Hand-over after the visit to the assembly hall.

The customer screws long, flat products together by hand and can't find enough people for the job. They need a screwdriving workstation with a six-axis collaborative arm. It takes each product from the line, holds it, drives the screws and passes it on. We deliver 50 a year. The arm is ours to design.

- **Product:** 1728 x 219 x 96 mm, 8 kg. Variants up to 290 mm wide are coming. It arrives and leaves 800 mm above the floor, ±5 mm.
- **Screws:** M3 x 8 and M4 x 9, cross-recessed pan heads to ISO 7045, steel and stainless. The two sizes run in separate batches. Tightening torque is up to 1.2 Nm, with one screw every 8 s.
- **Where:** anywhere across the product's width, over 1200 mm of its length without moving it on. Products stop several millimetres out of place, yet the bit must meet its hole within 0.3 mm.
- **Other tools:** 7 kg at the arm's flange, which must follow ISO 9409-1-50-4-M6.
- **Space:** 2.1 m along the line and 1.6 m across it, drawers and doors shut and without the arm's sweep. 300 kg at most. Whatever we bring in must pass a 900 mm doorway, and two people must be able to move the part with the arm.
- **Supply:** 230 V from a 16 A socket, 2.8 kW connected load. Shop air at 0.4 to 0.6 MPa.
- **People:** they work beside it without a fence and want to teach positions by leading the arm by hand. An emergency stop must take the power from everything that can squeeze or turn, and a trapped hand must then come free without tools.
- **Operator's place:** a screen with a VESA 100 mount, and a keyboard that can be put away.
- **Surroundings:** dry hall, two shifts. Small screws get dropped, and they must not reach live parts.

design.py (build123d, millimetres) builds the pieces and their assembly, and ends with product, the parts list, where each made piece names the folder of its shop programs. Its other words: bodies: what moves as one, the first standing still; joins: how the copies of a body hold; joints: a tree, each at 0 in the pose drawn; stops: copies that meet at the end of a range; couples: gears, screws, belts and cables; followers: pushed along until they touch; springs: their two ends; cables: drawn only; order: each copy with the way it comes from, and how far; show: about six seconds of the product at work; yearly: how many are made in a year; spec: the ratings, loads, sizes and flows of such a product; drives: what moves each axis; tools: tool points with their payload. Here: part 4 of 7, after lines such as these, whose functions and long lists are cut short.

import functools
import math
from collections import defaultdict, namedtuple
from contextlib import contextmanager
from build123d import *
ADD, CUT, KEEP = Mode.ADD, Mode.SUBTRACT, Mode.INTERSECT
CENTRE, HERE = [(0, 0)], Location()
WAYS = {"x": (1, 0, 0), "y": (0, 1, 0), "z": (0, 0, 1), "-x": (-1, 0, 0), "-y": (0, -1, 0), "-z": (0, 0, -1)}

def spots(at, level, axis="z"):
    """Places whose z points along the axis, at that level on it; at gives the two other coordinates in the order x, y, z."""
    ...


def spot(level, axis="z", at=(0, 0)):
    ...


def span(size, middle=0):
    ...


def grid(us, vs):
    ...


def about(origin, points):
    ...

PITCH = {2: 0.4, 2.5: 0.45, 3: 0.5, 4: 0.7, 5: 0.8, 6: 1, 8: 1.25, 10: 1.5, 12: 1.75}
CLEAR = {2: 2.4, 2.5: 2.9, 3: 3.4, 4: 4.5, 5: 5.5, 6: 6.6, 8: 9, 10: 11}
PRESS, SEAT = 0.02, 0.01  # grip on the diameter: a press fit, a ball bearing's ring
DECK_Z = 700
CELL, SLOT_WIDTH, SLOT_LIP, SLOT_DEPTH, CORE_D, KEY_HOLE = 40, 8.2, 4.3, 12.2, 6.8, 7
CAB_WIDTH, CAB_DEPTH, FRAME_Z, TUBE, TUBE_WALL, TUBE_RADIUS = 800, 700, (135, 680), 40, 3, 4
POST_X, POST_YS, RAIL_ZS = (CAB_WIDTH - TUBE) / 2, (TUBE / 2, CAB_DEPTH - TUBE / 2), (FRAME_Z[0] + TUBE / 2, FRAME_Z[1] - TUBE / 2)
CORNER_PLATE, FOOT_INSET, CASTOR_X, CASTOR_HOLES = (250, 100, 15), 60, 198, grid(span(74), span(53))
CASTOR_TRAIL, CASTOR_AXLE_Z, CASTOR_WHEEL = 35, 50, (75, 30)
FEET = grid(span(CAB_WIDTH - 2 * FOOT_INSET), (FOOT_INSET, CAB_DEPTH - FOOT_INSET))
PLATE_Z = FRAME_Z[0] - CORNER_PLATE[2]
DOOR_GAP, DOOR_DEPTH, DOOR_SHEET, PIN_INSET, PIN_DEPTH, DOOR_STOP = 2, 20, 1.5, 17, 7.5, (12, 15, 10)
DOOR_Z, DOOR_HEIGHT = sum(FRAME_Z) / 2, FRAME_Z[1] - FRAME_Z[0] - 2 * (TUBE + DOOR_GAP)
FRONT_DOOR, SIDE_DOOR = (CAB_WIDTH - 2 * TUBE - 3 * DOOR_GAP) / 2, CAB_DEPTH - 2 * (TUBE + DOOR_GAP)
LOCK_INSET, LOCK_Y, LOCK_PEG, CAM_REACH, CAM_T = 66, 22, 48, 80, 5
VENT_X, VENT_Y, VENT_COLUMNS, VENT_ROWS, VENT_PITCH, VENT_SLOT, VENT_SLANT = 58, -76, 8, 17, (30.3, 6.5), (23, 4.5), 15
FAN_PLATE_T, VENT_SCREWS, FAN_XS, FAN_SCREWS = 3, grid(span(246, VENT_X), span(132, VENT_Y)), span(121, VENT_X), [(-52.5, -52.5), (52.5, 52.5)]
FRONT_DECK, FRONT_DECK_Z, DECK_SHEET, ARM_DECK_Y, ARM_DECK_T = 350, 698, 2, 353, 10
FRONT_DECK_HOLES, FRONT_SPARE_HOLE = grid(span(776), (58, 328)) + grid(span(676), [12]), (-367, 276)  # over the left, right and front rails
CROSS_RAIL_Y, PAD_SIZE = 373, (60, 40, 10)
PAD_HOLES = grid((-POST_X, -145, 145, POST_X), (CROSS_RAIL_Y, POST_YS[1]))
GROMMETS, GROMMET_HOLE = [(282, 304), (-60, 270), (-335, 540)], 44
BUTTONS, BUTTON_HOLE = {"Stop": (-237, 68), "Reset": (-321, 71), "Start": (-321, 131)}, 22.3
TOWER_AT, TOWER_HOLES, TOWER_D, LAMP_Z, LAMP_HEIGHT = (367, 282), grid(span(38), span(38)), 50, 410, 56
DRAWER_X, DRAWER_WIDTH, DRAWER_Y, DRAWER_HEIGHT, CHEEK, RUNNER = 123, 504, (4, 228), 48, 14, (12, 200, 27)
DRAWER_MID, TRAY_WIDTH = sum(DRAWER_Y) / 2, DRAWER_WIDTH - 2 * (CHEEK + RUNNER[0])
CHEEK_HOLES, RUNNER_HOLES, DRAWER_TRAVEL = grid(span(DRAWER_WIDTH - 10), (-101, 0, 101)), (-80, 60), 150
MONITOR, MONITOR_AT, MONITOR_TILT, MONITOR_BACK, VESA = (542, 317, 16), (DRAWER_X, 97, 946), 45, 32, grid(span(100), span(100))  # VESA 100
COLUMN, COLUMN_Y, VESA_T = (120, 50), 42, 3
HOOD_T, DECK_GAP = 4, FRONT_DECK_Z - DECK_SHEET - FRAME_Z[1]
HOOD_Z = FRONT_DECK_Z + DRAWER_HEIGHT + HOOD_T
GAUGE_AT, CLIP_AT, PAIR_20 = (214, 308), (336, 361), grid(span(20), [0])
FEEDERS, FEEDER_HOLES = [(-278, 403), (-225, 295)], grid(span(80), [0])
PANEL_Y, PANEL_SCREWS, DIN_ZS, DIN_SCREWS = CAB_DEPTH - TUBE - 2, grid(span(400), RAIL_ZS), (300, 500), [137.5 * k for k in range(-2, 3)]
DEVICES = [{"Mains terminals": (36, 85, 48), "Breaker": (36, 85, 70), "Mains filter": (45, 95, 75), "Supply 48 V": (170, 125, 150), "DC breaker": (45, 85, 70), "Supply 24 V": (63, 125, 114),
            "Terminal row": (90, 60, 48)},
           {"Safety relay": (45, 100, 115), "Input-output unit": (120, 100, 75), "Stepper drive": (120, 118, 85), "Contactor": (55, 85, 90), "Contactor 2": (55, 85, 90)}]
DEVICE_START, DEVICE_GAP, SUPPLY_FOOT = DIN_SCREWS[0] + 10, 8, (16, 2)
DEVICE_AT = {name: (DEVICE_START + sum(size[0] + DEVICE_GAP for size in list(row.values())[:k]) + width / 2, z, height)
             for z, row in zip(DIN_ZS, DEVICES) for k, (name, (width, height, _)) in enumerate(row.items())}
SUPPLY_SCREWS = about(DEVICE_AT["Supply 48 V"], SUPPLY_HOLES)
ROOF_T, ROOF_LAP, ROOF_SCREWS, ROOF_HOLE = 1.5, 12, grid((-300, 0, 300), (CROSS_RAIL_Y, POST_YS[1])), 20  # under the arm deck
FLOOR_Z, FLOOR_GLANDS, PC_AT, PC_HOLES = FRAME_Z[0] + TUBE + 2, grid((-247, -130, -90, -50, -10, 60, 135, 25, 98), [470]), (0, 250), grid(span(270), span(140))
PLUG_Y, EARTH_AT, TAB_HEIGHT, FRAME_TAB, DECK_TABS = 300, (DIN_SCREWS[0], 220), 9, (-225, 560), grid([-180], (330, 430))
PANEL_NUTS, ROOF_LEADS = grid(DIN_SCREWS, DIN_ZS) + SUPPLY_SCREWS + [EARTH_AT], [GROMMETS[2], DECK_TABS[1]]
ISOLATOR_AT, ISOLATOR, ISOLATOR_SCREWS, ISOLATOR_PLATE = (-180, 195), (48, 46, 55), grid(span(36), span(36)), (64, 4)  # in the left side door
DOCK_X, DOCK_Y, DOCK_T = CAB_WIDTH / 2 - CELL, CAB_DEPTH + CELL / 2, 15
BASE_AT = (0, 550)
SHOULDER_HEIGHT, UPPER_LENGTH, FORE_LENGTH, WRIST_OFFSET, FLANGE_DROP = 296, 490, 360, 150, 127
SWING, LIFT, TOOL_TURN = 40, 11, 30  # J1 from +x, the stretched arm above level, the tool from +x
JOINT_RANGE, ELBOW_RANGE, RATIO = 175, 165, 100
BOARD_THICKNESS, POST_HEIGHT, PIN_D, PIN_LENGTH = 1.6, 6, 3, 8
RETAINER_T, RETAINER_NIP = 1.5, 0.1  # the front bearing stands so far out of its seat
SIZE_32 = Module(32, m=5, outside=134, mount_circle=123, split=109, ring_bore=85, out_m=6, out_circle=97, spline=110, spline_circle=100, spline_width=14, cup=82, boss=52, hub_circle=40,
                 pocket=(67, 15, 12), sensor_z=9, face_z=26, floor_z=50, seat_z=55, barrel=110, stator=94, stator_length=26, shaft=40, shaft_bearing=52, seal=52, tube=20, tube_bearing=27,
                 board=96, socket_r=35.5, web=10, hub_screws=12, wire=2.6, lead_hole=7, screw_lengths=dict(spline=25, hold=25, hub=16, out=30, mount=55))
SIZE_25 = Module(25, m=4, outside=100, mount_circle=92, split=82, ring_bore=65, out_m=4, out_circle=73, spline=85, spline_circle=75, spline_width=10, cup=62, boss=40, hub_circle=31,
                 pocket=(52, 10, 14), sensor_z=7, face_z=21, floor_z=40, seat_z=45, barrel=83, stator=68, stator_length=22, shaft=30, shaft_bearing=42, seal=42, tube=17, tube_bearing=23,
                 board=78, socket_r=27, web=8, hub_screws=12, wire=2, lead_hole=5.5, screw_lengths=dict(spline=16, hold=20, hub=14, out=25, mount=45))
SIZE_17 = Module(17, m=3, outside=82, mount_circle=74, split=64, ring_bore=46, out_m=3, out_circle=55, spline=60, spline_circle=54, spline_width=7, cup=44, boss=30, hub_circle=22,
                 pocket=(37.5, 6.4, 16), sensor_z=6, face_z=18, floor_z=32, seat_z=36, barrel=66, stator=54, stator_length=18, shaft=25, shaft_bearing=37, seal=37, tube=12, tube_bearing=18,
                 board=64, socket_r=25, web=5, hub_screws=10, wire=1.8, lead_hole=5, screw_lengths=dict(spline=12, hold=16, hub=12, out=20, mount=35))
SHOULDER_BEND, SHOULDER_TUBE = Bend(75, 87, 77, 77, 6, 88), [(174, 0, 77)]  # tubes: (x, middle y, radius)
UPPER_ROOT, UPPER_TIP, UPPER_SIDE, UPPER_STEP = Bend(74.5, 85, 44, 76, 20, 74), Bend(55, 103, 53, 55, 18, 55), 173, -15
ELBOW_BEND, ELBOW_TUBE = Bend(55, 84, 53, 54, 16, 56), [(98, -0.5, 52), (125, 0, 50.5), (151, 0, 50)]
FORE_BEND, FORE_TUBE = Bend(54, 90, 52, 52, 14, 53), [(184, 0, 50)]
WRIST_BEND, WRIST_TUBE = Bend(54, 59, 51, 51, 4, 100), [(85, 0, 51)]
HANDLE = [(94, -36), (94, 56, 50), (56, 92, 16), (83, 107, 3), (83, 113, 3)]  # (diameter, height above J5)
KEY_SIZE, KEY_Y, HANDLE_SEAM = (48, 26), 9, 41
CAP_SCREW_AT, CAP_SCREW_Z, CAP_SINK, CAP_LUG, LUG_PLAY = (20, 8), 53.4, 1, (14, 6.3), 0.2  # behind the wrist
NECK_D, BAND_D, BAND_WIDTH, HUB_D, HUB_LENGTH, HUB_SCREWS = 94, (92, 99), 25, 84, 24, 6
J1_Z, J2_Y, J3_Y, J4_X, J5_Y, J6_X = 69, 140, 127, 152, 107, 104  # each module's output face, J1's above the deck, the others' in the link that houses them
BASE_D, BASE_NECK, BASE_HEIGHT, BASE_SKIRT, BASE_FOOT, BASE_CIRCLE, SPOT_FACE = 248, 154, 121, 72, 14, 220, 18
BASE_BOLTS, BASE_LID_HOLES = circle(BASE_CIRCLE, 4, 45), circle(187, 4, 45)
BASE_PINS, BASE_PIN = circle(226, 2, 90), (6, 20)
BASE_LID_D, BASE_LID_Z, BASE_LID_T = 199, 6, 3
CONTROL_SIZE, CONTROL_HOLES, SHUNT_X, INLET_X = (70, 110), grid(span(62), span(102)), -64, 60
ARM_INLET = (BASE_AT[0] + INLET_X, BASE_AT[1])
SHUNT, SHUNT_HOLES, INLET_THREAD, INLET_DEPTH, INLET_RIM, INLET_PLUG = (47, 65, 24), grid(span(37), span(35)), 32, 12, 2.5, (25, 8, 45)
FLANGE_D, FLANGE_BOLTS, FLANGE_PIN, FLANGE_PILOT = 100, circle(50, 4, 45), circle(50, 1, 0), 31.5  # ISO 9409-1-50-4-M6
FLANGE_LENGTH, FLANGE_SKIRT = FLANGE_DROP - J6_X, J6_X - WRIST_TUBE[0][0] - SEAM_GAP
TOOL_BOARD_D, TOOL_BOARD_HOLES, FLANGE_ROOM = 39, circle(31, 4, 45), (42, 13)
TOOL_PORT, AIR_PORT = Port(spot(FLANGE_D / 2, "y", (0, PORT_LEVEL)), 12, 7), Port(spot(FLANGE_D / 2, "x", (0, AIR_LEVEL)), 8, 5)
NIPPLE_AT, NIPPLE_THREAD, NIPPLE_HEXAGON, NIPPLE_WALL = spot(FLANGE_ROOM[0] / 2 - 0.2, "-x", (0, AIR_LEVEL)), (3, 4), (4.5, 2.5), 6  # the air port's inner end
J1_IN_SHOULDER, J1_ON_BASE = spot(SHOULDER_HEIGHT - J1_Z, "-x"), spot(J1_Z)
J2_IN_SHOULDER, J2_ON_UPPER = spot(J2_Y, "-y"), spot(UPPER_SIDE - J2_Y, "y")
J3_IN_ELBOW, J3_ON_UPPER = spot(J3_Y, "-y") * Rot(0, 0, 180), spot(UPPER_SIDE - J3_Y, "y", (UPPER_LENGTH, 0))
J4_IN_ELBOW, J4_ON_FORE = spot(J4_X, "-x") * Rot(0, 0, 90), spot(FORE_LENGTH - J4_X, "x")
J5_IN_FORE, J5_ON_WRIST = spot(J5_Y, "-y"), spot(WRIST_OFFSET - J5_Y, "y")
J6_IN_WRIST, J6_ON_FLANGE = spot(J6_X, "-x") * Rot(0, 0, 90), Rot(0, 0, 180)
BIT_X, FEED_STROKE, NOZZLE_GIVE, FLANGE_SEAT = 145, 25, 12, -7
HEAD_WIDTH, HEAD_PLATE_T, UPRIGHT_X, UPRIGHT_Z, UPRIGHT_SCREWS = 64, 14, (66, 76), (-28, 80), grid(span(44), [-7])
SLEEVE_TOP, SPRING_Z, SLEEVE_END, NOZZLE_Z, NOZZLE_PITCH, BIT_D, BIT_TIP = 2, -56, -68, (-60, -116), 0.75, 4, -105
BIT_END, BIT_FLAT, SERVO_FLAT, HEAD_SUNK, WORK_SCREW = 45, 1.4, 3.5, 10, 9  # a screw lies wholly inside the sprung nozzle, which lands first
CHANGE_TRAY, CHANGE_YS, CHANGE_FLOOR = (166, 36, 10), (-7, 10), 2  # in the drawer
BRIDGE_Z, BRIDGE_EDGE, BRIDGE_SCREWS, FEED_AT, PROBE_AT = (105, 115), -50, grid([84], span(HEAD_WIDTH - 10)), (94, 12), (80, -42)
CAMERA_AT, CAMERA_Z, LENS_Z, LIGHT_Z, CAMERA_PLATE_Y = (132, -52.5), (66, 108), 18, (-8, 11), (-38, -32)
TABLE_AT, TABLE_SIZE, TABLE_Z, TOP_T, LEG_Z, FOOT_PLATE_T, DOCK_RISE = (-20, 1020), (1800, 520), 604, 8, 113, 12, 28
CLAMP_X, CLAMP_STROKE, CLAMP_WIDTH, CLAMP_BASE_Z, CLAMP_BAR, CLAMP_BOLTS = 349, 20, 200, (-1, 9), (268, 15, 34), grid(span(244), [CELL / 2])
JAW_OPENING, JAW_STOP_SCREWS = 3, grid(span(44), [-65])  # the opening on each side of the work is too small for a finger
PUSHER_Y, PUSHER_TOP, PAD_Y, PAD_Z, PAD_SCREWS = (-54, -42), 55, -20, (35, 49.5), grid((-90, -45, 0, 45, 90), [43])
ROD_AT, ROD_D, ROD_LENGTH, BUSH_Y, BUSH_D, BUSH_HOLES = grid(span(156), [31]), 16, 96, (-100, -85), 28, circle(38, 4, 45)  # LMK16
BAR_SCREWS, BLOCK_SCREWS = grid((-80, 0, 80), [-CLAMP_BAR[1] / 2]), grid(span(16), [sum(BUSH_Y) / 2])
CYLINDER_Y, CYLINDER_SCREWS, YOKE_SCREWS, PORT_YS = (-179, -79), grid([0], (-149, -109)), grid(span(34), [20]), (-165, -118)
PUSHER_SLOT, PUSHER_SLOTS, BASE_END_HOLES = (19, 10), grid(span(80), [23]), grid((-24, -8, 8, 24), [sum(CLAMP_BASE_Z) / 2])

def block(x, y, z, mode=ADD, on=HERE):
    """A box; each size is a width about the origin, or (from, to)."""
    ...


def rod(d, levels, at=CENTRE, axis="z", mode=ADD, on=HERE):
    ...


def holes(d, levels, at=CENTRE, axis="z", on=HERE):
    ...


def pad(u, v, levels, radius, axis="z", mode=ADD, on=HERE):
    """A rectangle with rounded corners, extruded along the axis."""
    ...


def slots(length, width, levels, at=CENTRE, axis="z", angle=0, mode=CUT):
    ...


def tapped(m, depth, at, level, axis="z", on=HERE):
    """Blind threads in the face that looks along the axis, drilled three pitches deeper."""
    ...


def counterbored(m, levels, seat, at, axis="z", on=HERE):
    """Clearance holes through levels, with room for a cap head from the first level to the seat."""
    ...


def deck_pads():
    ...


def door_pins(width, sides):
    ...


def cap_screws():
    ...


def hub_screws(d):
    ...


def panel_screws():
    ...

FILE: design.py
def make_bush_block():
    foot = CLAMP_BASE_Z[1] - ROD_AT[0][1]
    with BuildPart() as holder:
        pad(44, (foot, -foot), BUSH_Y, -1.5, "y")
        holes(BUSH_D, BUSH_Y, axis="y")
        holes(4, BUSH_Y, BUSH_HOLES, "y")
        tapped(4, 6.5, BLOCK_SCREWS, foot, "-z")
    return holder.part


def make_ball_bush():
    with BuildPart() as bush:
        pad(37, 37, (BUSH_Y[0] - 6, BUSH_Y[0]), -3, "y")
        rod(BUSH_D - PRESS, (BUSH_Y[0], BUSH_Y[0] + 31), axis="y")
        holes(ROD_D + 0.03, (BUSH_Y[0] - 6, 0), axis="y")
        holes(CLEAR[4], (BUSH_Y[0] - 6, BUSH_Y[0]), BUSH_HOLES, "y")
    return bush.part


def make_guide_rod():
    with BuildPart() as guide:
        rod(ROD_D, (0, ROD_LENGTH))
        tapped(6, 13, CENTRE, ROD_LENGTH)
        tapped(6, 13, CENTRE, 0, "-z")
    return guide.part


def make_pusher():
    with BuildPart() as pusher:
        pad(CLAMP_WIDTH, (CLAMP_BASE_Z[1] + 1, PUSHER_TOP), PUSHER_Y, -2, "y")
        counterbored(4, PUSHER_Y, PUSHER_Y[0] + 5, PAD_SCREWS, "y")
        counterbored(6, PUSHER_Y[::-1], PUSHER_Y[0] + 5, ROD_AT, "y")
        counterbored(4, PUSHER_Y[::-1], PUSHER_Y[0] + 5, YOKE_SCREWS, "y")
        slots(*PUSHER_SLOT, PUSHER_Y, PUSHER_SLOTS, "y", 90)
    return pusher.part


def make_jaw_stop(travel):
    """Stands between cylinder and yoke, with the piston's rods in its channel, and leaves the jaw only that travel."""
    floor, end = CLAMP_BASE_Z[1], PUSHER_Y[0] - 10 + CLAMP_STROKE - travel
    with BuildPart() as stop:
        block(54, (CYLINDER_Y[1], end), (floor, floor + 20))
        block(34, 200, (floor + 6, floor + 20), CUT)
        tapped(4, 7.5, JAW_STOP_SCREWS, floor, "-z")
    return stop.part


def make_clamp_pad():
    with BuildPart() as jaw:
        pad(CLAMP_WIDTH, PAD_Z, (PUSHER_Y[1], PAD_Y), -1, "y")
        tapped(4, 14, PAD_SCREWS, PUSHER_Y[1], "-y")
    return jaw.part


def make_clamp_cylinder():
    floor, middle = CLAMP_BASE_Z[1], YOKE_SCREWS[0][1]
    with BuildPart() as body:
        pad(56, (floor, floor + 21), CYLINDER_Y, -1.5, "y")
        block(60, (CYLINDER_Y[0] - 10, CYLINDER_Y[0]), (floor, floor + 9))
        holes(3, CYLINDER_Y, grid(span(46), [floor + 20]), "y")
        holes(9, (CYLINDER_Y[0], CYLINDER_Y[0] + 1.5), grid(span(24), [middle + 3]), "y")  # the end plugs
        holes(8.05, (CYLINDER_Y[0] + 5, CYLINDER_Y[1]), grid(span(24), [middle]), "y")
        counterbored(4, (floor + 21, floor), floor + 12, CYLINDER_SCREWS)
        holes(4, (22, 28), grid([y for _, y in CYLINDER_SCREWS], span(9, middle)), "x")  # for mounting on its side
        rod(10, (28, 46), grid(PORT_YS, [middle]), "x")
        rod(9, (middle - 22, middle), grid([40], PORT_YS))
    return body.part


def make_clamp_piston():
    floor, middle = CLAMP_BASE_Z[1], YOKE_SCREWS[0][1]
    with BuildPart() as piston:
        block(54, (PUSHER_Y[0] - 10, PUSHER_Y[0]), (floor + 1, floor + 21))
        rod(8, (CYLINDER_Y[0] + 5, PUSHER_Y[0] - 10), grid(span(24), [middle]), "y")
        block(14, (PUSHER_Y[0] - 10, PUSHER_Y[0] - 2), (floor + 21, floor + 29), on=Pos(-14, 0))
        rod(7, (PUSHER_Y[0] - 36, PUSHER_Y[0] - 10), [(-14, floor + 25)], "y")
        holes(4, (PUSHER_Y[0] - 9, PUSHER_Y[0]), YOKE_SCREWS, "y")
    return piston.part


# ---- Where each copy goes, on which body, and in which order ----
places, bodies, joins, order = defaultdict(list), defaultdict(list, station=[]), [], []
joints, couples, drives, stops, springs, cables = [], [], [], [], [], []
benches = [order]


def point(frame, *at):
    return list((frame * Pos(*at)).position)


def heading(frame, way):
    return [round(v, 9) for v in (Vector(point(frame, *WAYS.get(way, way))) - frame.position).normalized()]


def place(piece, body, *where):
    """Sets copies of a piece on a body, and gives their names."""
    names = [f"{piece}-{len(places[piece]) + k + 1}" for k in range(len(where))]
    places[piece] += where
    bodies[body] += names
    return names


def step(names, frame=HERE, way="z", travel=80, then=None, aside=None, **how):
    """They come from that way; then: further moves, round what is in the way; aside: what is pushed off its place meanwhile."""
    out = heading(frame, way)
    if benches[-1] and not how:
        how = {"path": [[travel * v for v in out], *map(list, then)]} if then else {"from": out, "travel": travel}
    benches[-1].append({"put": list(names), **how, **({"aside": aside} if aside else {})})


def fit(piece, body, frame=HERE, way="z", at=(HERE,), join=None, **how):
    """One step: copies of a piece come from that way of the frame; join is (kind, the copies that they are joined to)."""
    names = place(piece, body, *(frame * p for p in at))
    step(names, frame, way, **how)
    joins.extend([name, other, join[0]] for name in names for other in (join or ())[1:])
    return names[0] if len(names) == 1 else names


def screws(kind, m, length, body, frame, at, level, axis="z", singly=False, **how):
    """Screws whose heads bear at that level and look along the axis. In arm, head and drives, cap screws are class 12.9 and all have medium thread locker."""
    for some in [[p] for p in at] if singly else [at]:
        fit(f"{kind} screw M{m}x{length:g}", body, frame, axis, spots(some, level, axis), **{"travel": length + 2, **how})


def rail_screws(m, length, body, frame, ys, level, carriage, middle, reach):
    """A screw in each hole of a linear rail; the carriage is slid off those within its reach."""
    for y in ys:
        shift = math.copysign(max(reach - abs(y - middle), 0), middle - y)
        screws("Cap", m, length, body, frame, [(0, y)], level, aside=shift and {carriage: [shift * v for v in heading(frame, "y")]})


def unit(frame, way, *parts, **how):
    """The parts (piece, body) of one bought unit go in together."""
    names = [place(piece, body, frame)[0] for piece, body in parts]
    step(names, frame, way, **how)
    return names


@contextmanager
def group(name, frame=HERE, way="z", **how):
    """What is built aside and then goes in as one."""
    benches.append([])
    yield
    steps = benches.pop()
    benches[-1].append({"group": name, "steps": steps})
    step([f"@{name}"], frame, way, **how)


def joint(name, kind, on, moves, frame, way="z", **more):
    joints.append({"name": name, "type": kind, "on": on, "moves": moves, "at": point(frame, 0, 0, 0), "axis": heading(frame, way), **more})


def via(body, frame, *corners):
    """Corners of a cable's way that one body carries."""
    return [(body, Vector(point(frame, *corner))) for corner in corners]


def cable(d, colour, *stretches):
    """Straight runs, with a bend of a little over three diameters' radius at each corner."""
    corners, through = sum(stretches, []), []
    ways = [(b - a).normalized() for (_, a), (_, b) in zip(corners, corners[1:])]
    for (body, corner), before, after in zip(corners, ways[:1] + ways, ways + ways[-1:]):
        leg = 3.2 * d * math.tan(math.radians(before.get_angle(after)) / 2)
        for at, way in ((corner - before * leg, before), (corner + after * leg, after)):
            if not through or (at - Vector(through[-1][1])).length > 0.6:
                through.append([body, [round(v, 2) for v in at], [round(v, 4) for v in way]])
    cables.append({"d": d, "finish": f"{colour} plastic", "through": through})


def cores_of(d, colours, *stretches):
    """Single wires that run side by side."""
    for k, colour in enumerate(colours):
        aside = Vector(1, 1, 1) * 0.75 * d * (k - 0.5)
        cable(d, colour, [(body, corner + aside) for body, corner in sum(stretches, [])])


def copies(piece, shape):
    return [where * shape for where in places[piece]]


def thread(m, depth, mouth, male=False, pitch=None):
    return {"male": male, "d": m, "pitch": pitch or PITCH[m], "from": point(mouth, 0, 0, 0), "to": point(mouth, 0, 0, -depth)}


def threads(m, depth, at, level, axis="z", male=False, pitch=None):
    """Threads that run in from a face that looks along the axis."""
    return [thread(m, depth, p, male, pitch) for p in spots(at, level, axis)]


def made(folder, material, finish, **more):
    return {"folder": folder, "material": material, "finish": finish, **more}


def bought(name, finish, grams, tapped_holes=(), **more):
    return {"bought": name, "finish": finish, "grams": grams, **({"threads": tapped_holes} if tapped_holes else {}), **more}


ALU, HARD_ALU, CAST_ALU, PROFILE_ALU, SHEET_ALU = "aluminium 6061-T6", "aluminium 7075-T6", "aluminium A356", "aluminium 6063-T6", "aluminium 5052-H32"
STEEL, SHEET_STEEL, GALVANISED, SHAFT_STEEL, SHAFTING = "mild steel S235", "steel DC01", "galvanised steel DX51D", "steel C45", "hardened shaft steel"
STAINLESS, HARD_STAINLESS, TOUGH_STEEL, BEARING_STEEL, BRONZE, ACETAL = "stainless steel 303", "stainless steel 420", "alloy steel 42CrMo4", "bearing steel 100Cr6", "phosphor bronze", "acetal (POM)"
WHITE, GREY, BLACK, BRIGHT, DARK = "#f4f4f2 paint", "#c9c9cb paint", "#1c1c1e paint", "aluminium", "black anodised aluminium"

# ---- Cabinet ----
def weld(names, *others):
    joins.extend([name, other, "weld"] for name in ([names] if isinstance(names, str) else names) for other in others)


def slot_nuts(m, body, frame, at, level, axis, along, travel):
    """Nuts slide in from the profile's end."""
    turned_to = lambda p: p if abs(Plane(p).x_dir.dot(Vector(WAYS[along]))) > 0.5 else p * Rot(0, 0, 90)
    return fit(f"Slot nut M{m}", body, frame, along, [turned_to(p) for p in spots(at, level, axis)], travel=travel)


def rivet_nuts(m, sheet, frame, at, level, axis="z", **how):
    fit(f"Rivet nut M{m}", "station", frame, axis, spots(at, level, axis), ("crimp", sheet), **how)


def door_tabs(door):
    """Where a door's earth strap ends: inside the door, by its hinge, and on the floor behind it."""
    x, y = door.hinge * (door.width / 2 - 50), 100 - DOOR_HEIGHT / 2
    return door.frame * spot(-DOOR_SHEET, "-z", (x, y)), Pos(*point(door.frame, x, y, -80)[:2], FLOOR_Z)


# piece, where its face lies, width, the side of its hinges, that of its lock, the stop that it shuts on
Door = namedtuple("Door", "piece frame width hinge lock stop")
facing = lambda x, y, turn: Pos(x, y, DOOR_Z) * Rot(0, 0, turn) * Rot(90, 0, 0)
DOORS = [Door("Left door", facing(-(FRONT_DOOR + DOOR_GAP) / 2, 0, 0), FRONT_DOOR, -1, 0, 1), Door("Right door", facing((FRONT_DOOR + DOOR_GAP) / 2, 0, 0), FRONT_DOOR, 1, -1, 2),
         Door("Fan door", facing(CAB_WIDTH / 2, CAB_DEPTH / 2, 90), SIDE_DOOR, 1, -1, 3), Door("Inlet door", facing(-CAB_WIDTH / 2, CAB_DEPTH / 2, -90), SIDE_DOOR, -1, 1, 4)]
OPEN_TOP = [(0, 0, 600)]  # what goes inside comes down through the frame, before the decks


def swing_to(out, back, clear):
    """How far a door opens until it lies on a round corner, whose centre is so far out from its pin and back behind it."""
    return round(90 + math.degrees(math.atan2(back, out) - math.asin(clear / math.hypot(out, back))) - 0.01, 2)


leg_back = TABLE_AT[1] - TABLE_SIZE[1] / 2 + 2 - (CAB_DEPTH + SIDE_DOOR) / 2 + PIN_INSET
leg_out = [(TABLE_SIZE[0] - CAB_WIDTH) / 2 - 2 + PIN_DEPTH + side * TABLE_AT[0] for side in (1, -1)]
to_post = swing_to(PIN_DEPTH - TUBE_RADIUS, PIN_INSET + DOOR_GAP + TUBE_RADIUS, PIN_DEPTH + TUBE_RADIUS)
DOOR_SWINGS = [(to_post, "Left door-1", "Front post-1"), (to_post, "Right door-1", "Front post-2"),
               (swing_to(leg_out[0], leg_back, PIN_DEPTH + 10 + 2), "Lock handle-2", "Leg-3"), (swing_to(leg_out[1], leg_back, PIN_DEPTH + 12 + 2), "Lock handle-3", "Leg-1")]

with group("cabinet frame"):  # MIG welded
    posts = fit("Front post", "station", at=spots(grid(span(2 * POST_X), POST_YS[:1]), DOOR_Z))
    for z, turn in zip(RAIL_ZS, (180, 0)):
        weld(fit("Front rail", "station", Pos(0, POST_YS[0], z) * Rot(0, turn, 0), "-y"), *posts)
    for k, side in enumerate((-1, 1)):
        rails = fit("Side rail", "station", way="y", at=[Pos(side * POST_X, CAB_DEPTH / 2, z) * Rot(0, 90 - 90 * side, 0) for z in RAIL_ZS])
        posts.append(fit("Rear post", "station", way="y", at=[Pos(side * POST_X, POST_YS[1], DOOR_Z) * Rot(0, 0, 90 - 90 * side)]))
        weld(rails, posts[k], posts[-1])
    for z in RAIL_ZS:
        weld(fit("Rear rail", "station", Pos(0, POST_YS[1], z), "y"), *posts[2:])
    weld(fit("Rear rail", "station", Pos(0, CROSS_RAIL_Y, RAIL_ZS[1])), "Side rail-2", "Side rail-4")
    for post, (x, y), turn in zip(posts, ((-1, 0), (1, 0), (-1, 1), (1, 1)), ((0, 0, 0), (0, 180, 0), (180, 0, 0), (0, 0, 180))):
        weld(fit("Corner plate", "station", way="-z", at=[Pos(x * CAB_WIDTH / 2, y * CAB_DEPTH, PLATE_Z + CORNER_PLATE[2] / 2) * Rot(*turn)]), post)
    for (x, y), at in zip(PAD_HOLES, deck_pads()):
        rear, outer = y > CROSS_RAIL_Y, abs(x) == POST_X
        weld(fit("Deck pad", "station", spot(FRAME_Z[1]) * at), f"Side rail-{2 if x < 0 else 4}" if outer else f"Rear rail-{3 - rear}")
    weld(fit("Tower pad", "station", Pos(*TOWER_AT, FRAME_Z[1])), "Side rail-4")
    for door, rail in zip(DOORS, ("Front rail-2", "Front rail-2", "Side rail-4", "Side rail-2")):
        weld(fit("Door stop", "station", door.frame * Pos(-door.hinge * (door.width / 2 - 60), DOOR_HEIGHT / 2 + DOOR_GAP - 7.5, -DOOR_DEPTH - 5)), rail)
    weld(fit("Rear panel", "station", facing(0, CAB_DEPTH, 180), at=[Pos(0, -DOOR_GAP)]), "Rear rail-1", *posts[2:])
    weld(fit("Cabinet floor", "station", spot(FLOOR_Z), "x"), "Side rail-1", "Side rail-3")
    weld(fit("Earth tab", "station", at=[door_tabs(door)[1] for door in DOORS] + spots([FRAME_TAB, *DECK_TABS], FLOOR_Z), travel=600), "Cabinet floor-1")
    # Pin cases and tabs are welded in, and the doors coated, before they are hung with their pins drawn back
    for door, (swing, *meeting) in zip(DOORS, DOOR_SWINGS):
        name, first = door.piece.lower(), {}
        with group(name, door.frame):
            leaf = fit(door.piece, name, door.frame)
            weld(fit("Earth tab", name, door_tabs(door)[0]), leaf)
        pivot = door.frame * Pos(door_pins(door.width, [door.hinge])[0], 0, -PIN_DEPTH)
        fit("Door washer", name, pivot, at=[spot(DOOR_HEIGHT / 2, "y"), spot(-DOOR_HEIGHT / 2, "-y")])
        for side in (door.hinge, *([] if door.lock else [-door.hinge])):
            for end, label in ((1, "upper bolt"), (-1, "lower bolt")):
                edge = door.frame * Pos(door_pins(door.width, [side])[0], end * DOOR_HEIGHT / 2, -PIN_DEPTH) * Rot(0, 0, 90 - 90 * end)
                case, pin = unit(edge, "z", ("Pin case", name), ("Door pin", name if side == door.hinge else label),
                                 path=[[0, 0, -14 * end], [70 * v for v in heading(edge, "-z")], [0, 0, 700]])
                weld(case, leaf)
                if side != door.hinge:
                    joint(label, "slide", name, label, edge, "-y", range=[0, 9], holds_by=[case, pin])  # a spring in the case holds it out
                    first[label] = 9
        joint(name, "hinge", "station", name, pivot, (0, door.hinge, 0), range=[0, swing],
              after={f"{name} lock": 90} if door.lock else {"right door lock": 90, "right door": 90, **first})
        stops += [{"joint": name, "at": 0, "between": [leaf, f"Door stop-{door.stop}"]}, {"joint": name, "at": swing, "between": meeting}]
for k, rail in enumerate(("Side rail-2", "Side rail-4", "Front rail-2")):
    rivet_nuts(5, rail, HERE, FRONT_DECK_HOLES[2 * k : 2 * k + 2], FRAME_Z[1])
rivet_nuts(5, "Rear rail-1", HERE, PANEL_SCREWS[::2], CAB_DEPTH - TUBE, "-y", travel=140, then=[(0, 0, -90)])
rivet_nuts(5, "Rear rail-2", HERE, PANEL_SCREWS[1::2], CAB_DEPTH - TUBE, "-y", travel=50, then=OPEN_TOP)
rivet_nuts(4, "Cabinet floor-1", Pos(*PC_AT), PC_HOLES, FLOOR_Z)
fit("Foot nut", "station", way="-z", at=[p * Rot(0, 0, 30) for p in spots(FEET, PLATE_Z - 15)])
fit("Cabinet foot", "station", way="-z", at=spots(FEET, 0))
for k, (x, y) in enumerate(FEET, 1):
    castor = Pos(math.copysign(CASTOR_X, x), y, PLATE_Z)
    unit(castor, "-z", ("Castor fork", "station"), ("Castor wheel", f"castor {k}"))
    screws("Cap", 8, 16, "station", castor, CASTOR_HOLES, -4, "-z", singly=True, travel=35)
    joint(f"castor {k}", "hinge", "station", f"castor {k}", castor * Pos(CASTOR_TRAIL, 0, CASTOR_AXLE_Z - PLATE_Z), "y")  # the fork swivels too
for door in DOORS[1:]:
    name, lock = door.piece.lower(), door.frame * Pos(door.lock * (door.width / 2 - LOCK_INSET), LOCK_Y)
    parts = unit(lock, "z", ("Lock case", name), ("Lock handle", f"{name} lock"))
    fit("Panel nut", name, lock * spot(-DOOR_SHEET - 4), "-z", then=OPEN_TOP)
    fit("Flat cam" if door.width == FRONT_DOOR else "Cranked cam", f"{name} lock", lock * spot(-DOOR_DEPTH) * Rot(0, 0, 90 - 90 * door.lock), "-z", then=[(0, 120, 600)])
    screws("Button", 6, 12, f"{name} lock", lock, CENTRE, -DOOR_DEPTH - CAM_T, "-z", travel=60, then=OPEN_TOP)
    joint(f"{name} lock", "hinge", name, f"{name} lock", lock, (0, 0, -door.lock), range=[0, 90], holds_by=parts)
fan_side = DOORS[2].frame * spot(-DOOR_SHEET)
with group("fans", fan_side, "-z", then=[(0, -210, 0), *OPEN_TOP]):  # they draw the air out, across the cabinet from the inlet door
    fit("Fan plate", "fan door", fan_side)
    for fan in spots(grid(FAN_XS, [VENT_Y]), -FAN_PLATE_T):
        fit("Fan", "fan door", fan_side * fan, "-z")
        screws("Button", 3, 6, "fan door", fan_side * fan, FAN_SCREWS, -4, "-z", travel=30)
screws("Button", 3, 6, "fan door", DOORS[2].frame, VENT_SCREWS, 0)
ISOLATOR_FRAME = DOORS[3].frame * Pos(*ISOLATOR_AT)
fit("Isolator", "inlet door", ISOLATOR_FRAME, "-z", then=OPEN_TOP)
joint("main switch", "hinge", "inlet door", "main switch", ISOLATOR_FRAME, range=[0, 90], holds_by=unit(ISOLATOR_FRAME, "z", ("Isolator plate", "inlet door"), ("Isolator knob", "main switch")))
screws("Button", 4, 12, "inlet door", ISOLATOR_FRAME, ISOLATOR_SCREWS, ISOLATOR_PLATE[1])

with group("electrical panel", way="-y", travel=9, then=OPEN_TOP):
    rivet_nuts(4, fit("Electrical panel", "station", Pos(0, PANEL_Y)), HERE, PANEL_NUTS, PANEL_Y, "-y")
    fit("Toothed lock washer", "station", spot(PANEL_Y, "-y", EARTH_AT))
    fit("Earth lug", "station", spot(PANEL_Y - 1, "-y", EARTH_AT))
    screws("Button", 4, 12, "station", HERE, [EARTH_AT], PANEL_Y - 2, "-y")
    for z, row in zip(DIN_ZS, DEVICES):
        din = fit("DIN rail", "station", Pos(0, PANEL_Y, z), "-y")
        screws("Button", 4, 10, "station", HERE, grid(DIN_SCREWS, [z]), PANEL_Y - 1, "-y")
        for name in row:
            fit(name.removesuffix(" 2"), "station", Pos(DEVICE_AT[name][0], PANEL_Y, z), "-y", join=("snap", din))
    screws("Button", 4, 12, "station", HERE, SUPPLY_SCREWS, PANEL_Y - SUPPLY_FOOT[1], "-y")
screws("Button", 5, 12, "station", HERE, PANEL_SCREWS[1::2], PANEL_Y, "-y", then=OPEN_TOP)
screws("Button", 5, 12, "station", HERE, PANEL_SCREWS[::2], PANEL_Y, "-y", travel=140, then=[(0, 0, -90)])
fit("Computer", "station", Pos(*PC_AT, FLOOR_Z))
screws("Button", 4, 12, "station", Pos(*PC_AT), PC_HOLES, FLOOR_Z + 2)
fit("Mains plug", "station", Pos(FLOOR_GLANDS[0][0], PLUG_Y), "-x", travel=300)
fit("Cable gland", "station", way="-z", at=spots(FLOOR_GLANDS, FLOOR_Z - 2, "-z"))
fit("Connector nut", "station", at=spots(FLOOR_GLANDS, FLOOR_Z), travel=600)
ROOF_TOP = FRAME_Z[1] + ROOF_T
with group("roof"):
    roof = fit("Cabinet roof", "station", spot(FRAME_Z[1]))
    fit("Lead grommet", "station", at=spots(ROOF_LEADS, ROOF_TOP), join=("press", roof))
    fit("Plug grommet", "station", Pos(*ARM_INLET, ROOF_TOP), join=("press", roof))
screws("Button", 4, 10, "station", HERE, ROOF_SCREWS, ROOF_TOP)

with group("arm deck"):
    arm_deck = fit("Arm deck", "station", spot(DECK_Z))
    weld(fit("Earth tab", "station", spot(DECK_Z - ARM_DECK_T, "-z", DECK_TABS[1])), arm_deck)
    fit("Feeder M4", "station", Pos(*FEEDERS[0], DECK_Z) * Rot(0, 0, 180))
    screws("Cap", 5, 16, "station", Pos(*FEEDERS[0]), FEEDER_HOLES, DECK_Z - ARM_DECK_T, "-z")
    fit("Grommet", "station", Pos(*GROMMETS[2], DECK_Z), join=("press", arm_deck))
    fit("Dowel 6x20", "station", at=spots(about(BASE_AT, BASE_PINS), DECK_Z - ARM_DECK_T), join=("press", arm_deck))
screws("Countersunk", 8, 16, "station", HERE, [p for p in PAD_HOLES if abs(p[0]) < POST_X or p[1] == CROSS_RAIL_Y], DECK_Z)
fit("Deck spacer", "station", at=spots(FRONT_DECK_HOLES, FRAME_Z[1]))
with group("front deck"):
    front_deck = fit("Front deck", "station", Pos(0, FRONT_DECK / 2, FRONT_DECK_Z))
    weld(fit("Earth tab", "station", spot(FRONT_DECK_Z - DECK_SHEET, "-z", DECK_TABS[0])), front_deck)
    rivet_nuts(3, front_deck, Pos(DRAWER_X, DRAWER_MID), CHEEK_HOLES, FRONT_DECK_Z)
    fit("Stop guard", "station", Pos(*BUTTONS["Stop"], FRONT_DECK_Z))
    for name, at in BUTTONS.items():  # the stop button latches; a spring in the switch brings each of the others back
        button, body = Pos(*at, FRONT_DECK_Z + 2 * (name == "Stop")), f"{name.lower()} button"
        joint(body, "slide", "station", body, button, "-z", range=[0, 4], holds_by=unit(button, "z", (f"{name} switch", "station"), (f"{name} cap", body)))
    fit("Panel nut", "station", way="-z", at=spots(BUTTONS.values(), FRONT_DECK_Z - DECK_SHEET - 4))
    fit("Blind grommet", "station", Pos(*GROMMETS[0], FRONT_DECK_Z), join=("press", front_deck))
    fit("Deck grommet", "station", Pos(*GROMMETS[1], FRONT_DECK_Z), join=("press", front_deck))
    fit("Feeder M3", "station", Pos(*FEEDERS[1], FRONT_DECK_Z) * Rot(0, 0, 180))
    screws("Button", 5, 10, "station", Pos(*FEEDERS[1]), FEEDER_HOLES, FRONT_DECK_Z - DECK_SHEET, "-z")
    fit("Vacuum switch", "station", Pos(*GAUGE_AT, FRONT_DECK_Z))
    screws("Button", 3, 8, "station", Pos(*GAUGE_AT), PAIR_20, FRONT_DECK_Z - DECK_SHEET, "-z")
screws("Button", 5, 30, "station", HERE, FRONT_DECK_HOLES, FRONT_DECK_Z)
fit("Conduit clip", "station", Pos(*CLIP_AT, DECK_Z))
screws("Button", 3, 8, "station", Pos(*CLIP_AT), PAIR_20, DECK_Z + 3)
TOWER_FRAME = Pos(*TOWER_AT, FRONT_DECK_Z)
fit("Tower pole", "station", TOWER_FRAME)
for x, y in TOWER_HOLES:
    screws("Button", 4, 12, "station", TOWER_FRAME, [(x, y)], 3, travel=100, then=[(x, y, 400)])
for k, name in enumerate(("Green lamp", "Yellow lamp", "Red lamp", "Tower cap")):
    fit(name, "station", TOWER_FRAME * spot(LAMP_Z + k * LAMP_HEIGHT))

DRAWER_FRAME, MONITOR_FRAME = Pos(DRAWER_X, DRAWER_MID, FRONT_DECK_Z + DRAWER_HEIGHT / 2), Pos(*MONITOR_AT) * Rot(MONITOR_TILT, 0, 0)
with group("drawer"):
    tray = fit("Drawer tray", "drawer", DRAWER_FRAME)
    weld(fit("Drawer front", "drawer", DRAWER_FRAME * Pos(0, DRAWER_Y[0] - DRAWER_MID), "-y"), tray)
    for side in (-1, 1):
        runner = DRAWER_FRAME * Pos(side * TRAY_WIDTH / 2, 0) * Rot(0, 90 - 90 * side, 0)
        unit(runner, "x", ("Runner inner", "drawer"), ("Runner outer", "station"))
        screws("Button", 3, 6, "drawer", runner, grid(RUNNER_HOLES, [0]), -DOOR_SHEET, "-x")
        cheek = fit("Drawer cheek", "station", DRAWER_FRAME * Pos(side * (DRAWER_WIDTH / 2 - CHEEK), 0) * Rot(0, 0, -90 * side) * Rot(90, 0, 0), "-z")
        rivet_nuts(3, cheek, DRAWER_FRAME, [p for p in CHEEK_HOLES if side * p[0] > 0], DRAWER_HEIGHT / 2)
        screws("Button", 3, 6, "station", runner, grid(RUNNER_HOLES, [0]), RUNNER[0] + DOOR_SHEET, "x")
    fit("Keyboard", "drawer", DRAWER_FRAME * Pos(0, -20, DOOR_SHEET - 20), join=("rests", tray))
    change_frame = DRAWER_FRAME * Pos(0, 72, DOOR_SHEET - 20)
    change_tray = fit("Change tray", "drawer", change_frame, join=("glue", tray))
    for piece, y, d, ends in zip(("Nozzle M3", "Bit M3"), CHANGE_YS, (11, BIT_D - 0.06), (NOZZLE_Z, (BIT_TIP, BIT_END))):
        fit(piece, "drawer", change_frame, at=[spot(-sum(ends) / 2, "x", (y, CHANGE_FLOOR + d / 2))], join=("rests", change_tray))
for side in (-1, 1):
    screws("Button", 3, 8, "station", DRAWER_FRAME, [p for p in CHEEK_HOLES if side * p[0] > 0], DOOR_SHEET - DRAWER_HEIGHT / 2, then=[(12 * side, 0, 0), (0, 0, 60)])
joint("drawer", "slide", "station", "drawer", DRAWER_FRAME, "-y", range=[0, DRAWER_TRAVEL])
with group("monitor stand"):
    hood = fit("Drawer hood", "station", Pos(DRAWER_X, DRAWER_MID, HOOD_Z))
    column = fit("Monitor column", "station", Pos(DRAWER_X, COLUMN_Y, HOOD_Z), join=("weld", hood))
    fit("Monitor plate", "station", MONITOR_FRAME * spot(-MONITOR_BACK), join=("weld", column))
screws("Button", 3, 12, "station", DRAWER_FRAME, CHEEK_HOLES, DRAWER_HEIGHT / 2 + HOOD_T)
fit("Monitor", "station", MONITOR_FRAME)
screws("Button", 4, 10, "station", MONITOR_FRAME, VESA, -MONITOR_BACK - VESA_T, "-z")
for side, plate in ((-1, "Left dock plate"), (1, "Right dock plate")):
    fit("Dock post", "station", Pos(side * DOCK_X, DOCK_Y, PLATE_Z), "y")
    slot_nuts(6, "station", HERE, [(side * (POST_X - CELL), TABLE_Z + DOCK_RISE)], DOCK_Y + CELL / 2, "y", "z", 100)
    fit(plate, "station", Pos(side * DOCK_X, CAB_DEPTH, DECK_Z))
    screws("Cap", 8, 25, "station", HERE, [(side * POST_X, POST_YS[1])], DECK_Z + 6)
    screws("Cap", 8, 20, "station", HERE, [(side * (POST_X - CELL), POST_YS[1]), *grid(span(CELL, side * DOCK_X), [DOCK_Y])], DECK_Z + 6)
    fit("Dock bar", "station", Pos(side * POST_X, CAB_DEPTH, PLATE_Z), "-z")
    screws("Cap", 8, 20, "station", Pos(side * POST_X, CAB_DEPTH, PLATE_Z), grid([0], (-55, -20, 20)), -6, "-z", travel=40)

LAMP_THREADS = threads(40, 7, CENTRE, 0, male=True, pitch=2) + threads(40, 8, CENTRE, LAMP_HEIGHT, pitch=2)

# ---- Arm ----
BASE_FRAME = Pos(*BASE_AT, DECK_Z)
J2_CENTRE = BASE_FRAME * Rot(0, 0, SWING) * Pos(0, 0, SHOULDER_HEIGHT)
ARM_LINE = J2_CENTRE * Rot(0, -LIFT, 0)

SHOULDER_FRAME = J2_CENTRE * Location(Plane((0, 0, 0), WAYS["-z"], WAYS["-x"]))
UPPER_FRAME = ARM_LINE * Pos(0, -UPPER_SIDE, 0)
ELBOW_FRAME = ARM_LINE * Pos(UPPER_LENGTH, 0, 0) * Rot(180, 0, 0)
FORE_FRAME = ARM_LINE * Pos(UPPER_LENGTH + FORE_LENGTH, 0, 0) * Rot(0, 0, 180)
WRIST_FRAME = ARM_LINE * Pos(UPPER_LENGTH + FORE_LENGTH, -WRIST_OFFSET, 0) * Rot(0, 90 + LIFT, 0)
FLANGE_FRAME = Pos(*point(WRIST_FRAME, J6_X, 0, 0)) * Rot(0, 0, TOOL_TURN)

# name, module, the body and frame of its housing, those of its output, rated and peak N m, degrees a second
Axle = namedtuple("Axle", "name s host frame output out_frame rated peak speed")
J1 = Axle("J1", SIZE_32, "shoulder", SHOULDER_FRAME * J1_IN_SHOULDER, "station", BASE_FRAME * J1_ON_BASE, 137, 330, 180)
J2 = Axle("J2", SIZE_32, "shoulder", SHOULDER_FRAME * J2_IN_SHOULDER, "upper arm", UPPER_FRAME * J2_ON_UPPER, 137, 330, 180)
J3 = Axle("J3", SIZE_25, "elbow", ELBOW_FRAME * J3_IN_ELBOW, "upper arm", UPPER_FRAME * J3_ON_UPPER, 67, 157, 180)
J4 = Axle("J4", SIZE_17, "elbow", ELBOW_FRAME * J4_IN_ELBOW, "forearm", FORE_FRAME * J4_ON_FORE, 24, 54, 240)
J5 = Axle("J5", SIZE_17, "forearm", FORE_FRAME * J5_IN_FORE, "wrist", WRIST_FRAME * J5_ON_WRIST, 24, 54, 240)
J6 = Axle("J6", SIZE_17, "wrist", WRIST_FRAME * J6_IN_WRIST, "flange", FLANGE_FRAME * J6_ON_FLANGE, 24, 54, 240)


def bearing(name, frame, way, inner, outer, **how):
    """Both rings of a ball bearing; inner and outer are (body, the copy that seats the ring or None, the kind of join)."""
    rings = unit(frame, way, (f"{name} inner", inner[0]), (f"{name} outer", outer[0]), **how)
    joins.extend([ring, seat, kind] for ring, (_, seat, kind) in zip(rings, (inner, outer)) if seat)
    return rings


def fit_module(j):
    """Builds a joint module aside, slides it into its link and screws it down."""
    s, f, out, host, rotor, n = j.s, j.frame, j.out_frame, j.host, f"{j.name} rotor", j.s.size
    with group(f"{j.name} module", f, "-z", travel=130):
        housing = fit(f"Motor housing {n}", host, f)
        fit("Dowel 3x8", host, f, "z", spots(s.mount_pin, s.seat_z - PIN_LENGTH / 2), ("press", housing), travel=60)
        front = bearing(f"Shaft bearing {n}", f * spot(s.bearing_z), "z", (rotor, None, ""), (host, housing, "press"), travel=50)
        fit(f"Bearing retainer {n}", host, f * spot(s.retainer_z), travel=40)
        screws("Countersunk", 2, 6, host, f, s.retainer_holes, s.retainer_z + RETAINER_T)
        stator = fit(f"Stator {n}", host, f, join=("glue", housing), travel=40)
        with group(f"{j.name} shaft", f, travel=80):
            shaft = fit(f"Motor shaft {n}", rotor, f)
            magnets = fit(f"Rotor {n}", rotor, f, join=("glue", shaft), travel=60)
            for z, way in ((s.nose_z, "-z"), (s.shield_z - 1, "z")):
                bearing(f"Tube bearing {n}", f * spot(z), way, (j.output, None, ""), (rotor, shaft, "press"), travel=10)
        joins.append([front[0], shaft, "press"])
        bearing(f"Shaft bearing {n}", f * spot(s.end_z - 3), "z", (rotor, shaft, "press"), (host, None, ""), travel=40)
        fit(f"Wave spring {n}", host, f * spot(s.end_z + 4), travel=40)
        fit(f"End plate {n}", host, f, travel=40)
        brake_case, _ = unit(f, "z", (f"Brake {n}", host), (f"Brake disc {n}", rotor), travel=30)
        screws("Cap", 3, 16, host, f, s.end_holes, s.brake_z + 4)
        fit(f"Seal sleeve {n}", rotor, f, "-z", join=("press", shaft), travel=40)
        fit(f"Grease seal {n}", host, f, "-z", join=("press", housing), travel=40)
        _, cup, wave = gear = place(f"Circular spline {n}", host, f) + place(f"Flexspline {n}", j.output, out) + place(f"Wave generator {n}", rotor, f)
        step(gear, f, "-z", travel=40)
        joins.append([wave, shaft, "glue"])  # slid on its flat with a medium retaining compound that a puller breaks, so that it does not squeeze the tube bearing; the brake disc floats
        screws("Cap", s.m, s.screw_lengths["spline"], host, f, s.spline_holes, s.nose_z, "-z")
        with group(f"{j.name} output bearing", f, "-z", travel=30):
            step(place(f"Roller bearing {n} inner", j.output, out) + place(f"Roller bearing {n} outer", host, f))
            fit(f"Gear O-ring {n}", host, f * spot(s.face_z + 1.7), travel=6)
        screws("Cap", s.m, s.screw_lengths["hold"], host, f, s.hold_holes, s.sensor_z + 1, "-z")
        with group(f"{j.name} output", f, "-z", travel=130):
            sensor = fit(f"Torque sensor {n}", j.output, out)
            tube = fit(f"Output tube {n}", j.output, out, "-z", join=("press", sensor), travel=130)
            fit(f"Gauge ring {n}", j.output, out, "-z", join=("glue", sensor), travel=10)
            fit("Dowel 3x8", j.output, out, "-z", spots(s.out_pin, -PIN_LENGTH / 2), ("press", sensor), travel=10)
        screws("Cap", s.m, s.screw_lengths["hub"], j.output, out, s.hub_holes, 1, "-z")
        screws("Cap", 3, 10, j.output, out, s.sensor_holes, s.sensor_z - 2.5, "-z")
        fit(f"Shield {n}", host, f * spot(s.shield_z), travel=15)
        fit(f"Lead sleeve {n}", host, f, "z", spots(s.lead_way, 0), ("glue", brake_case), travel=25)
        fit("Board post", host, f, "z", spots(s.post_holes, s.shield_z + 1), travel=15)
        fit(f"Motor encoder {n}", rotor, f, join=("press", shaft), travel=15)
        fit(f"Output encoder {n}", j.output, out, join=("press", tube), travel=15)
        fit(f"Tube liner {n}", j.output, out, travel=130)
        with group(f"{j.name} drive", f, travel=15):
            board = fit(f"Drive board {n}", host, f * spot(s.board_z))
            fit("Read head", host, f * Pos(s.shaft / 2 - 4.5, 0, s.board_z), "-z", join=("solder", board), travel=5)
        screws("Button", 3, 6, host, f, s.post_holes, s.top_z)
    screws("Cap", s.m, s.screw_lengths["mount"], host, f, s.mount_holes, s.sensor_z + 1, "-z")
    joint(rotor, "hinge", host, rotor, f)
    couples.append({"follows": rotor, "drive": j.name, "ratio": -RATIO, "between": [wave, cup], "unit": True})
    drives.append({"joint": j.name, "by": [stator, magnets], "rated": j.rated, "peak": j.peak, "speed": j.speed, "brake": True})


def flexspline_threads(s):
    return threads(s.m, s.cup_z - s.boss_z, s.hub_holes, s.boss_z, "-z")


def roller_threads(s):
    width = s.face_z - 1 - s.sensor_z
    return threads(s.out_m, width, s.out_holes, s.sensor_z, "-z") + threads(3, width, s.sensor_holes, s.sensor_z, "-z")


def fit_seam(d, body, link, frame, travel):
    foam = fit(f"Seam foam {d}", body, frame, join=("glue", link), travel=travel)
    fit(f"Seam ring {d}", body, frame, join=("glue", foam), travel=travel)


def fit_cover(name, body, link, frame, travel=60):
    fit(f"{name} gasket", body, frame, "-y", join=("glue", link), travel=travel)
    fit(f"{name} cover", body, frame, "-y", join=("snap", link), travel=travel)


def bolt_output(j):
    screws("Cap", j.s.out_m, j.s.screw_lengths["out"], j.output, j.out_frame, j.s.out_holes, -j.s.web, "-z")


with group("arm", travel=60):
    base = fit("Base", "station", BASE_FRAME)
    fit_seam(150, "station", base, BASE_FRAME * spot(BASE_HEIGHT), 10)
    with group("shoulder", travel=70):
        shoulder = fit("Shoulder", "shoulder", SHOULDER_FRAME)
        fit_module(J1)
        fit_module(J2)
        fit_seam(150, "shoulder", shoulder, SHOULDER_FRAME * spot(SHOULDER_BEND.seam, "y"), 70)
    bolt_output(J1)
    upper_arm = fit("Upper arm", "upper arm", UPPER_FRAME, "-y", travel=70)
    bolt_output(J2)
    with group("elbow", ELBOW_FRAME, "-y", travel=60):
        elbow = fit("Elbow", "elbow", ELBOW_FRAME)
        fit_module(J3)
        fit_module(J4)
        fit_seam(110, "elbow", elbow, ELBOW_FRAME * spot(ELBOW_BEND.seam, "y"), 60)
    bolt_output(J3)
    fit("Roll hub", "forearm", J4.out_frame, "-z", travel=15)
    bolt_output(J4)
    with group("forearm", FORE_FRAME, "-x", travel=40):
        forearm = fit("Forearm", "forearm", FORE_FRAME)
        fit_module(J5)
        fit_seam(108, "forearm", forearm, FORE_FRAME * spot(FORE_BEND.seam, "y"), 30)
    for screw in hub_screws(NECK_D):
        screws("Countersunk", 4, 12, "forearm", J4.out_frame * screw, CENTRE, 0)
    fit("Seam band", "forearm", J4.out_frame * spot(-HUB_LENGTH), in_place="opened")  # a closed band that waits on the elbow and is rolled over the screws
    wrist = fit("Wrist", "wrist", WRIST_FRAME, "-y", travel=30)
    bolt_output(J5)
    fit_module(J6)
    fit_seam(100, "wrist", wrist, WRIST_FRAME * spot(WRIST_TUBE[0][0], "x"), 30)
    with group("flange", way="-z", travel=30):
        flange = fit("Tool flange", "flange", FLANGE_FRAME)
        fit("Board liner", "flange", FLANGE_FRAME * spot(-FLANGE_ROOM[1]), travel=35)
        fit("Tool board", "flange", FLANGE_FRAME * spot(0.5 - FLANGE_ROOM[1]), travel=35)
        screws("Cap", 2, 5, "flange", FLANGE_FRAME, TOOL_BOARD_HOLES, 0.5 + BOARD_THICKNESS - FLANGE_ROOM[1])
        fit("Tool socket", "flange", FLANGE_FRAME * TOOL_PORT.at, travel=10)  # all three with thread sealant
        fit("Air elbow", "flange", FLANGE_FRAME * AIR_PORT.at, travel=10)
        fit("Hose nipple", "flange", FLANGE_FRAME * NIPPLE_AT, travel=6, then=[(0, 0, 35)])
    bolt_output(J6)
    with group("controller", way="-z", travel=40):
        fit("Base lid", "station", BASE_FRAME * spot(BASE_LID_Z - BASE_LID_T))
        fit("Board post", "station", BASE_FRAME, "z", spots(CONTROL_HOLES, BASE_LID_Z), travel=10)
        fit("Control board", "station", BASE_FRAME * spot(BASE_LID_Z + POST_HEIGHT), travel=10)
        screws("Button", 3, 6, "station", BASE_FRAME, CONTROL_HOLES, BASE_LID_Z + POST_HEIGHT + BOARD_THICKNESS)
        brake_resistor = fit("Brake resistor", "station", BASE_FRAME * Pos(SHUNT_X, 0, BASE_LID_Z), travel=20)
        screws("Button", 3, 6, "station", BASE_FRAME, about((SHUNT_X, 0), SHUNT_HOLES), BASE_LID_Z + 2)
        fit("Thermal switch", "station", BASE_FRAME * Pos(SHUNT_X, 0, BASE_LID_Z + SHUNT[2]), join=("glue", brake_resistor), travel=10)  # with heat-conducting adhesive
        fit("Base connector", "station", BASE_FRAME * spot(BASE_LID_Z - BASE_LID_T, "-z", (INLET_X, 0)), travel=15)
        fit("Inlet nut", "station", BASE_FRAME * Pos(INLET_X, 0, BASE_LID_Z), travel=15)
    screws("Button", 4, 10, "station", BASE_FRAME, BASE_LID_HOLES, BASE_LID_Z - BASE_LID_T, "-z")
    fit("Arm plug", "station", BASE_FRAME * spot(BASE_LID_Z - BASE_LID_T - INLET_RIM, "-z", (INLET_X, 0)), travel=15)  # its lead is drawn up through the deck while the arm hangs over it
    fit("Base panel", "station", BASE_FRAME, "x", travel=20)
    for screw in panel_screws():
        screws("Button", 3, 8, "station", BASE_FRAME * screw, CENTRE, 0)
    fit_cover("Shoulder", "shoulder", shoulder, SHOULDER_FRAME, 90)
    fit_cover("Root", "upper arm", upper_arm, UPPER_FRAME)
    fit_cover("Tip", "upper arm", upper_arm, UPPER_FRAME)
    fit_cover("Elbow", "elbow", elbow, ELBOW_FRAME)
    fit_cover("Forearm", "forearm", forearm, FORE_FRAME)
    fit("Wrist gasket", "wrist", WRIST_FRAME, "-x", join=("glue", wrist), travel=130)
    with group("handle", WRIST_FRAME, "-x", travel=130):
        wrist_cap = fit("Wrist cap", "wrist", WRIST_FRAME)
        for screw in cap_screws():
            fit("Threaded insert", "wrist", WRIST_FRAME * screw * spot(-CAP_SCREW_Z), join=("press", wrist_cap), travel=30)
    for screw in cap_screws():
        screws("Countersunk", 3, 20, "wrist", WRIST_FRAME * screw, CENTRE, 0)
    fit("Drag key", "wrist", WRIST_FRAME * spot(2 - HANDLE[-1][1], "-x", (KEY_Y, 0)), join=("glue", wrist_cap), travel=10)
screws("Cap", 10, 25, "station", BASE_FRAME, BASE_BOLTS, BASE_FOOT, singly=True, travel=130)

# Ranges are counted from the pose as drawn. Each axis points so that the motor turns against its output, as in a strain-wave gear.
for axle, parent, child, way, reach, stands_at in ((J1, "station", "shoulder", "-z", JOINT_RANGE, 90 - SWING), (J2, "shoulder", "upper arm", "z", JOINT_RANGE, 90 - LIFT),
                                                   (J3, "upper arm", "elbow", "-z", ELBOW_RANGE, 0), (J4, "elbow", "forearm", "z", JOINT_RANGE, 0),
                                                   (J5, "forearm", "wrist", "z", JOINT_RANGE, 90 + LIFT), (J6, "wrist", "flange", "z", JOINT_RANGE, TOOL_TURN - SWING)):
    joint(axle.name, "hinge", parent, child, axle.frame, way, range=[-reach - stands_at, reach - stands_at])

# ---- Screwdriving head ----
HEAD = FLANGE_FRAME * spot(-FLANGE_LENGTH)
BIT_FRAME, CAMERA_FRAME, FEED_FRAME = HEAD * Pos(BIT_X, 0), HEAD * Pos(*CAMERA_AT), HEAD * Pos(*FEED_AT, BRIDGE_Z[1])
PROBE_FRAME = HEAD * Pos(*PROBE_AT, BRIDGE_Z[1])
on_upright = lambda z: HEAD * spot(UPRIGHT_X[1], "x", (0, z))
fit("Dowel 6x12", "flange", HEAD, "-z", spots(FLANGE_PIN, -6), ("press", flange))
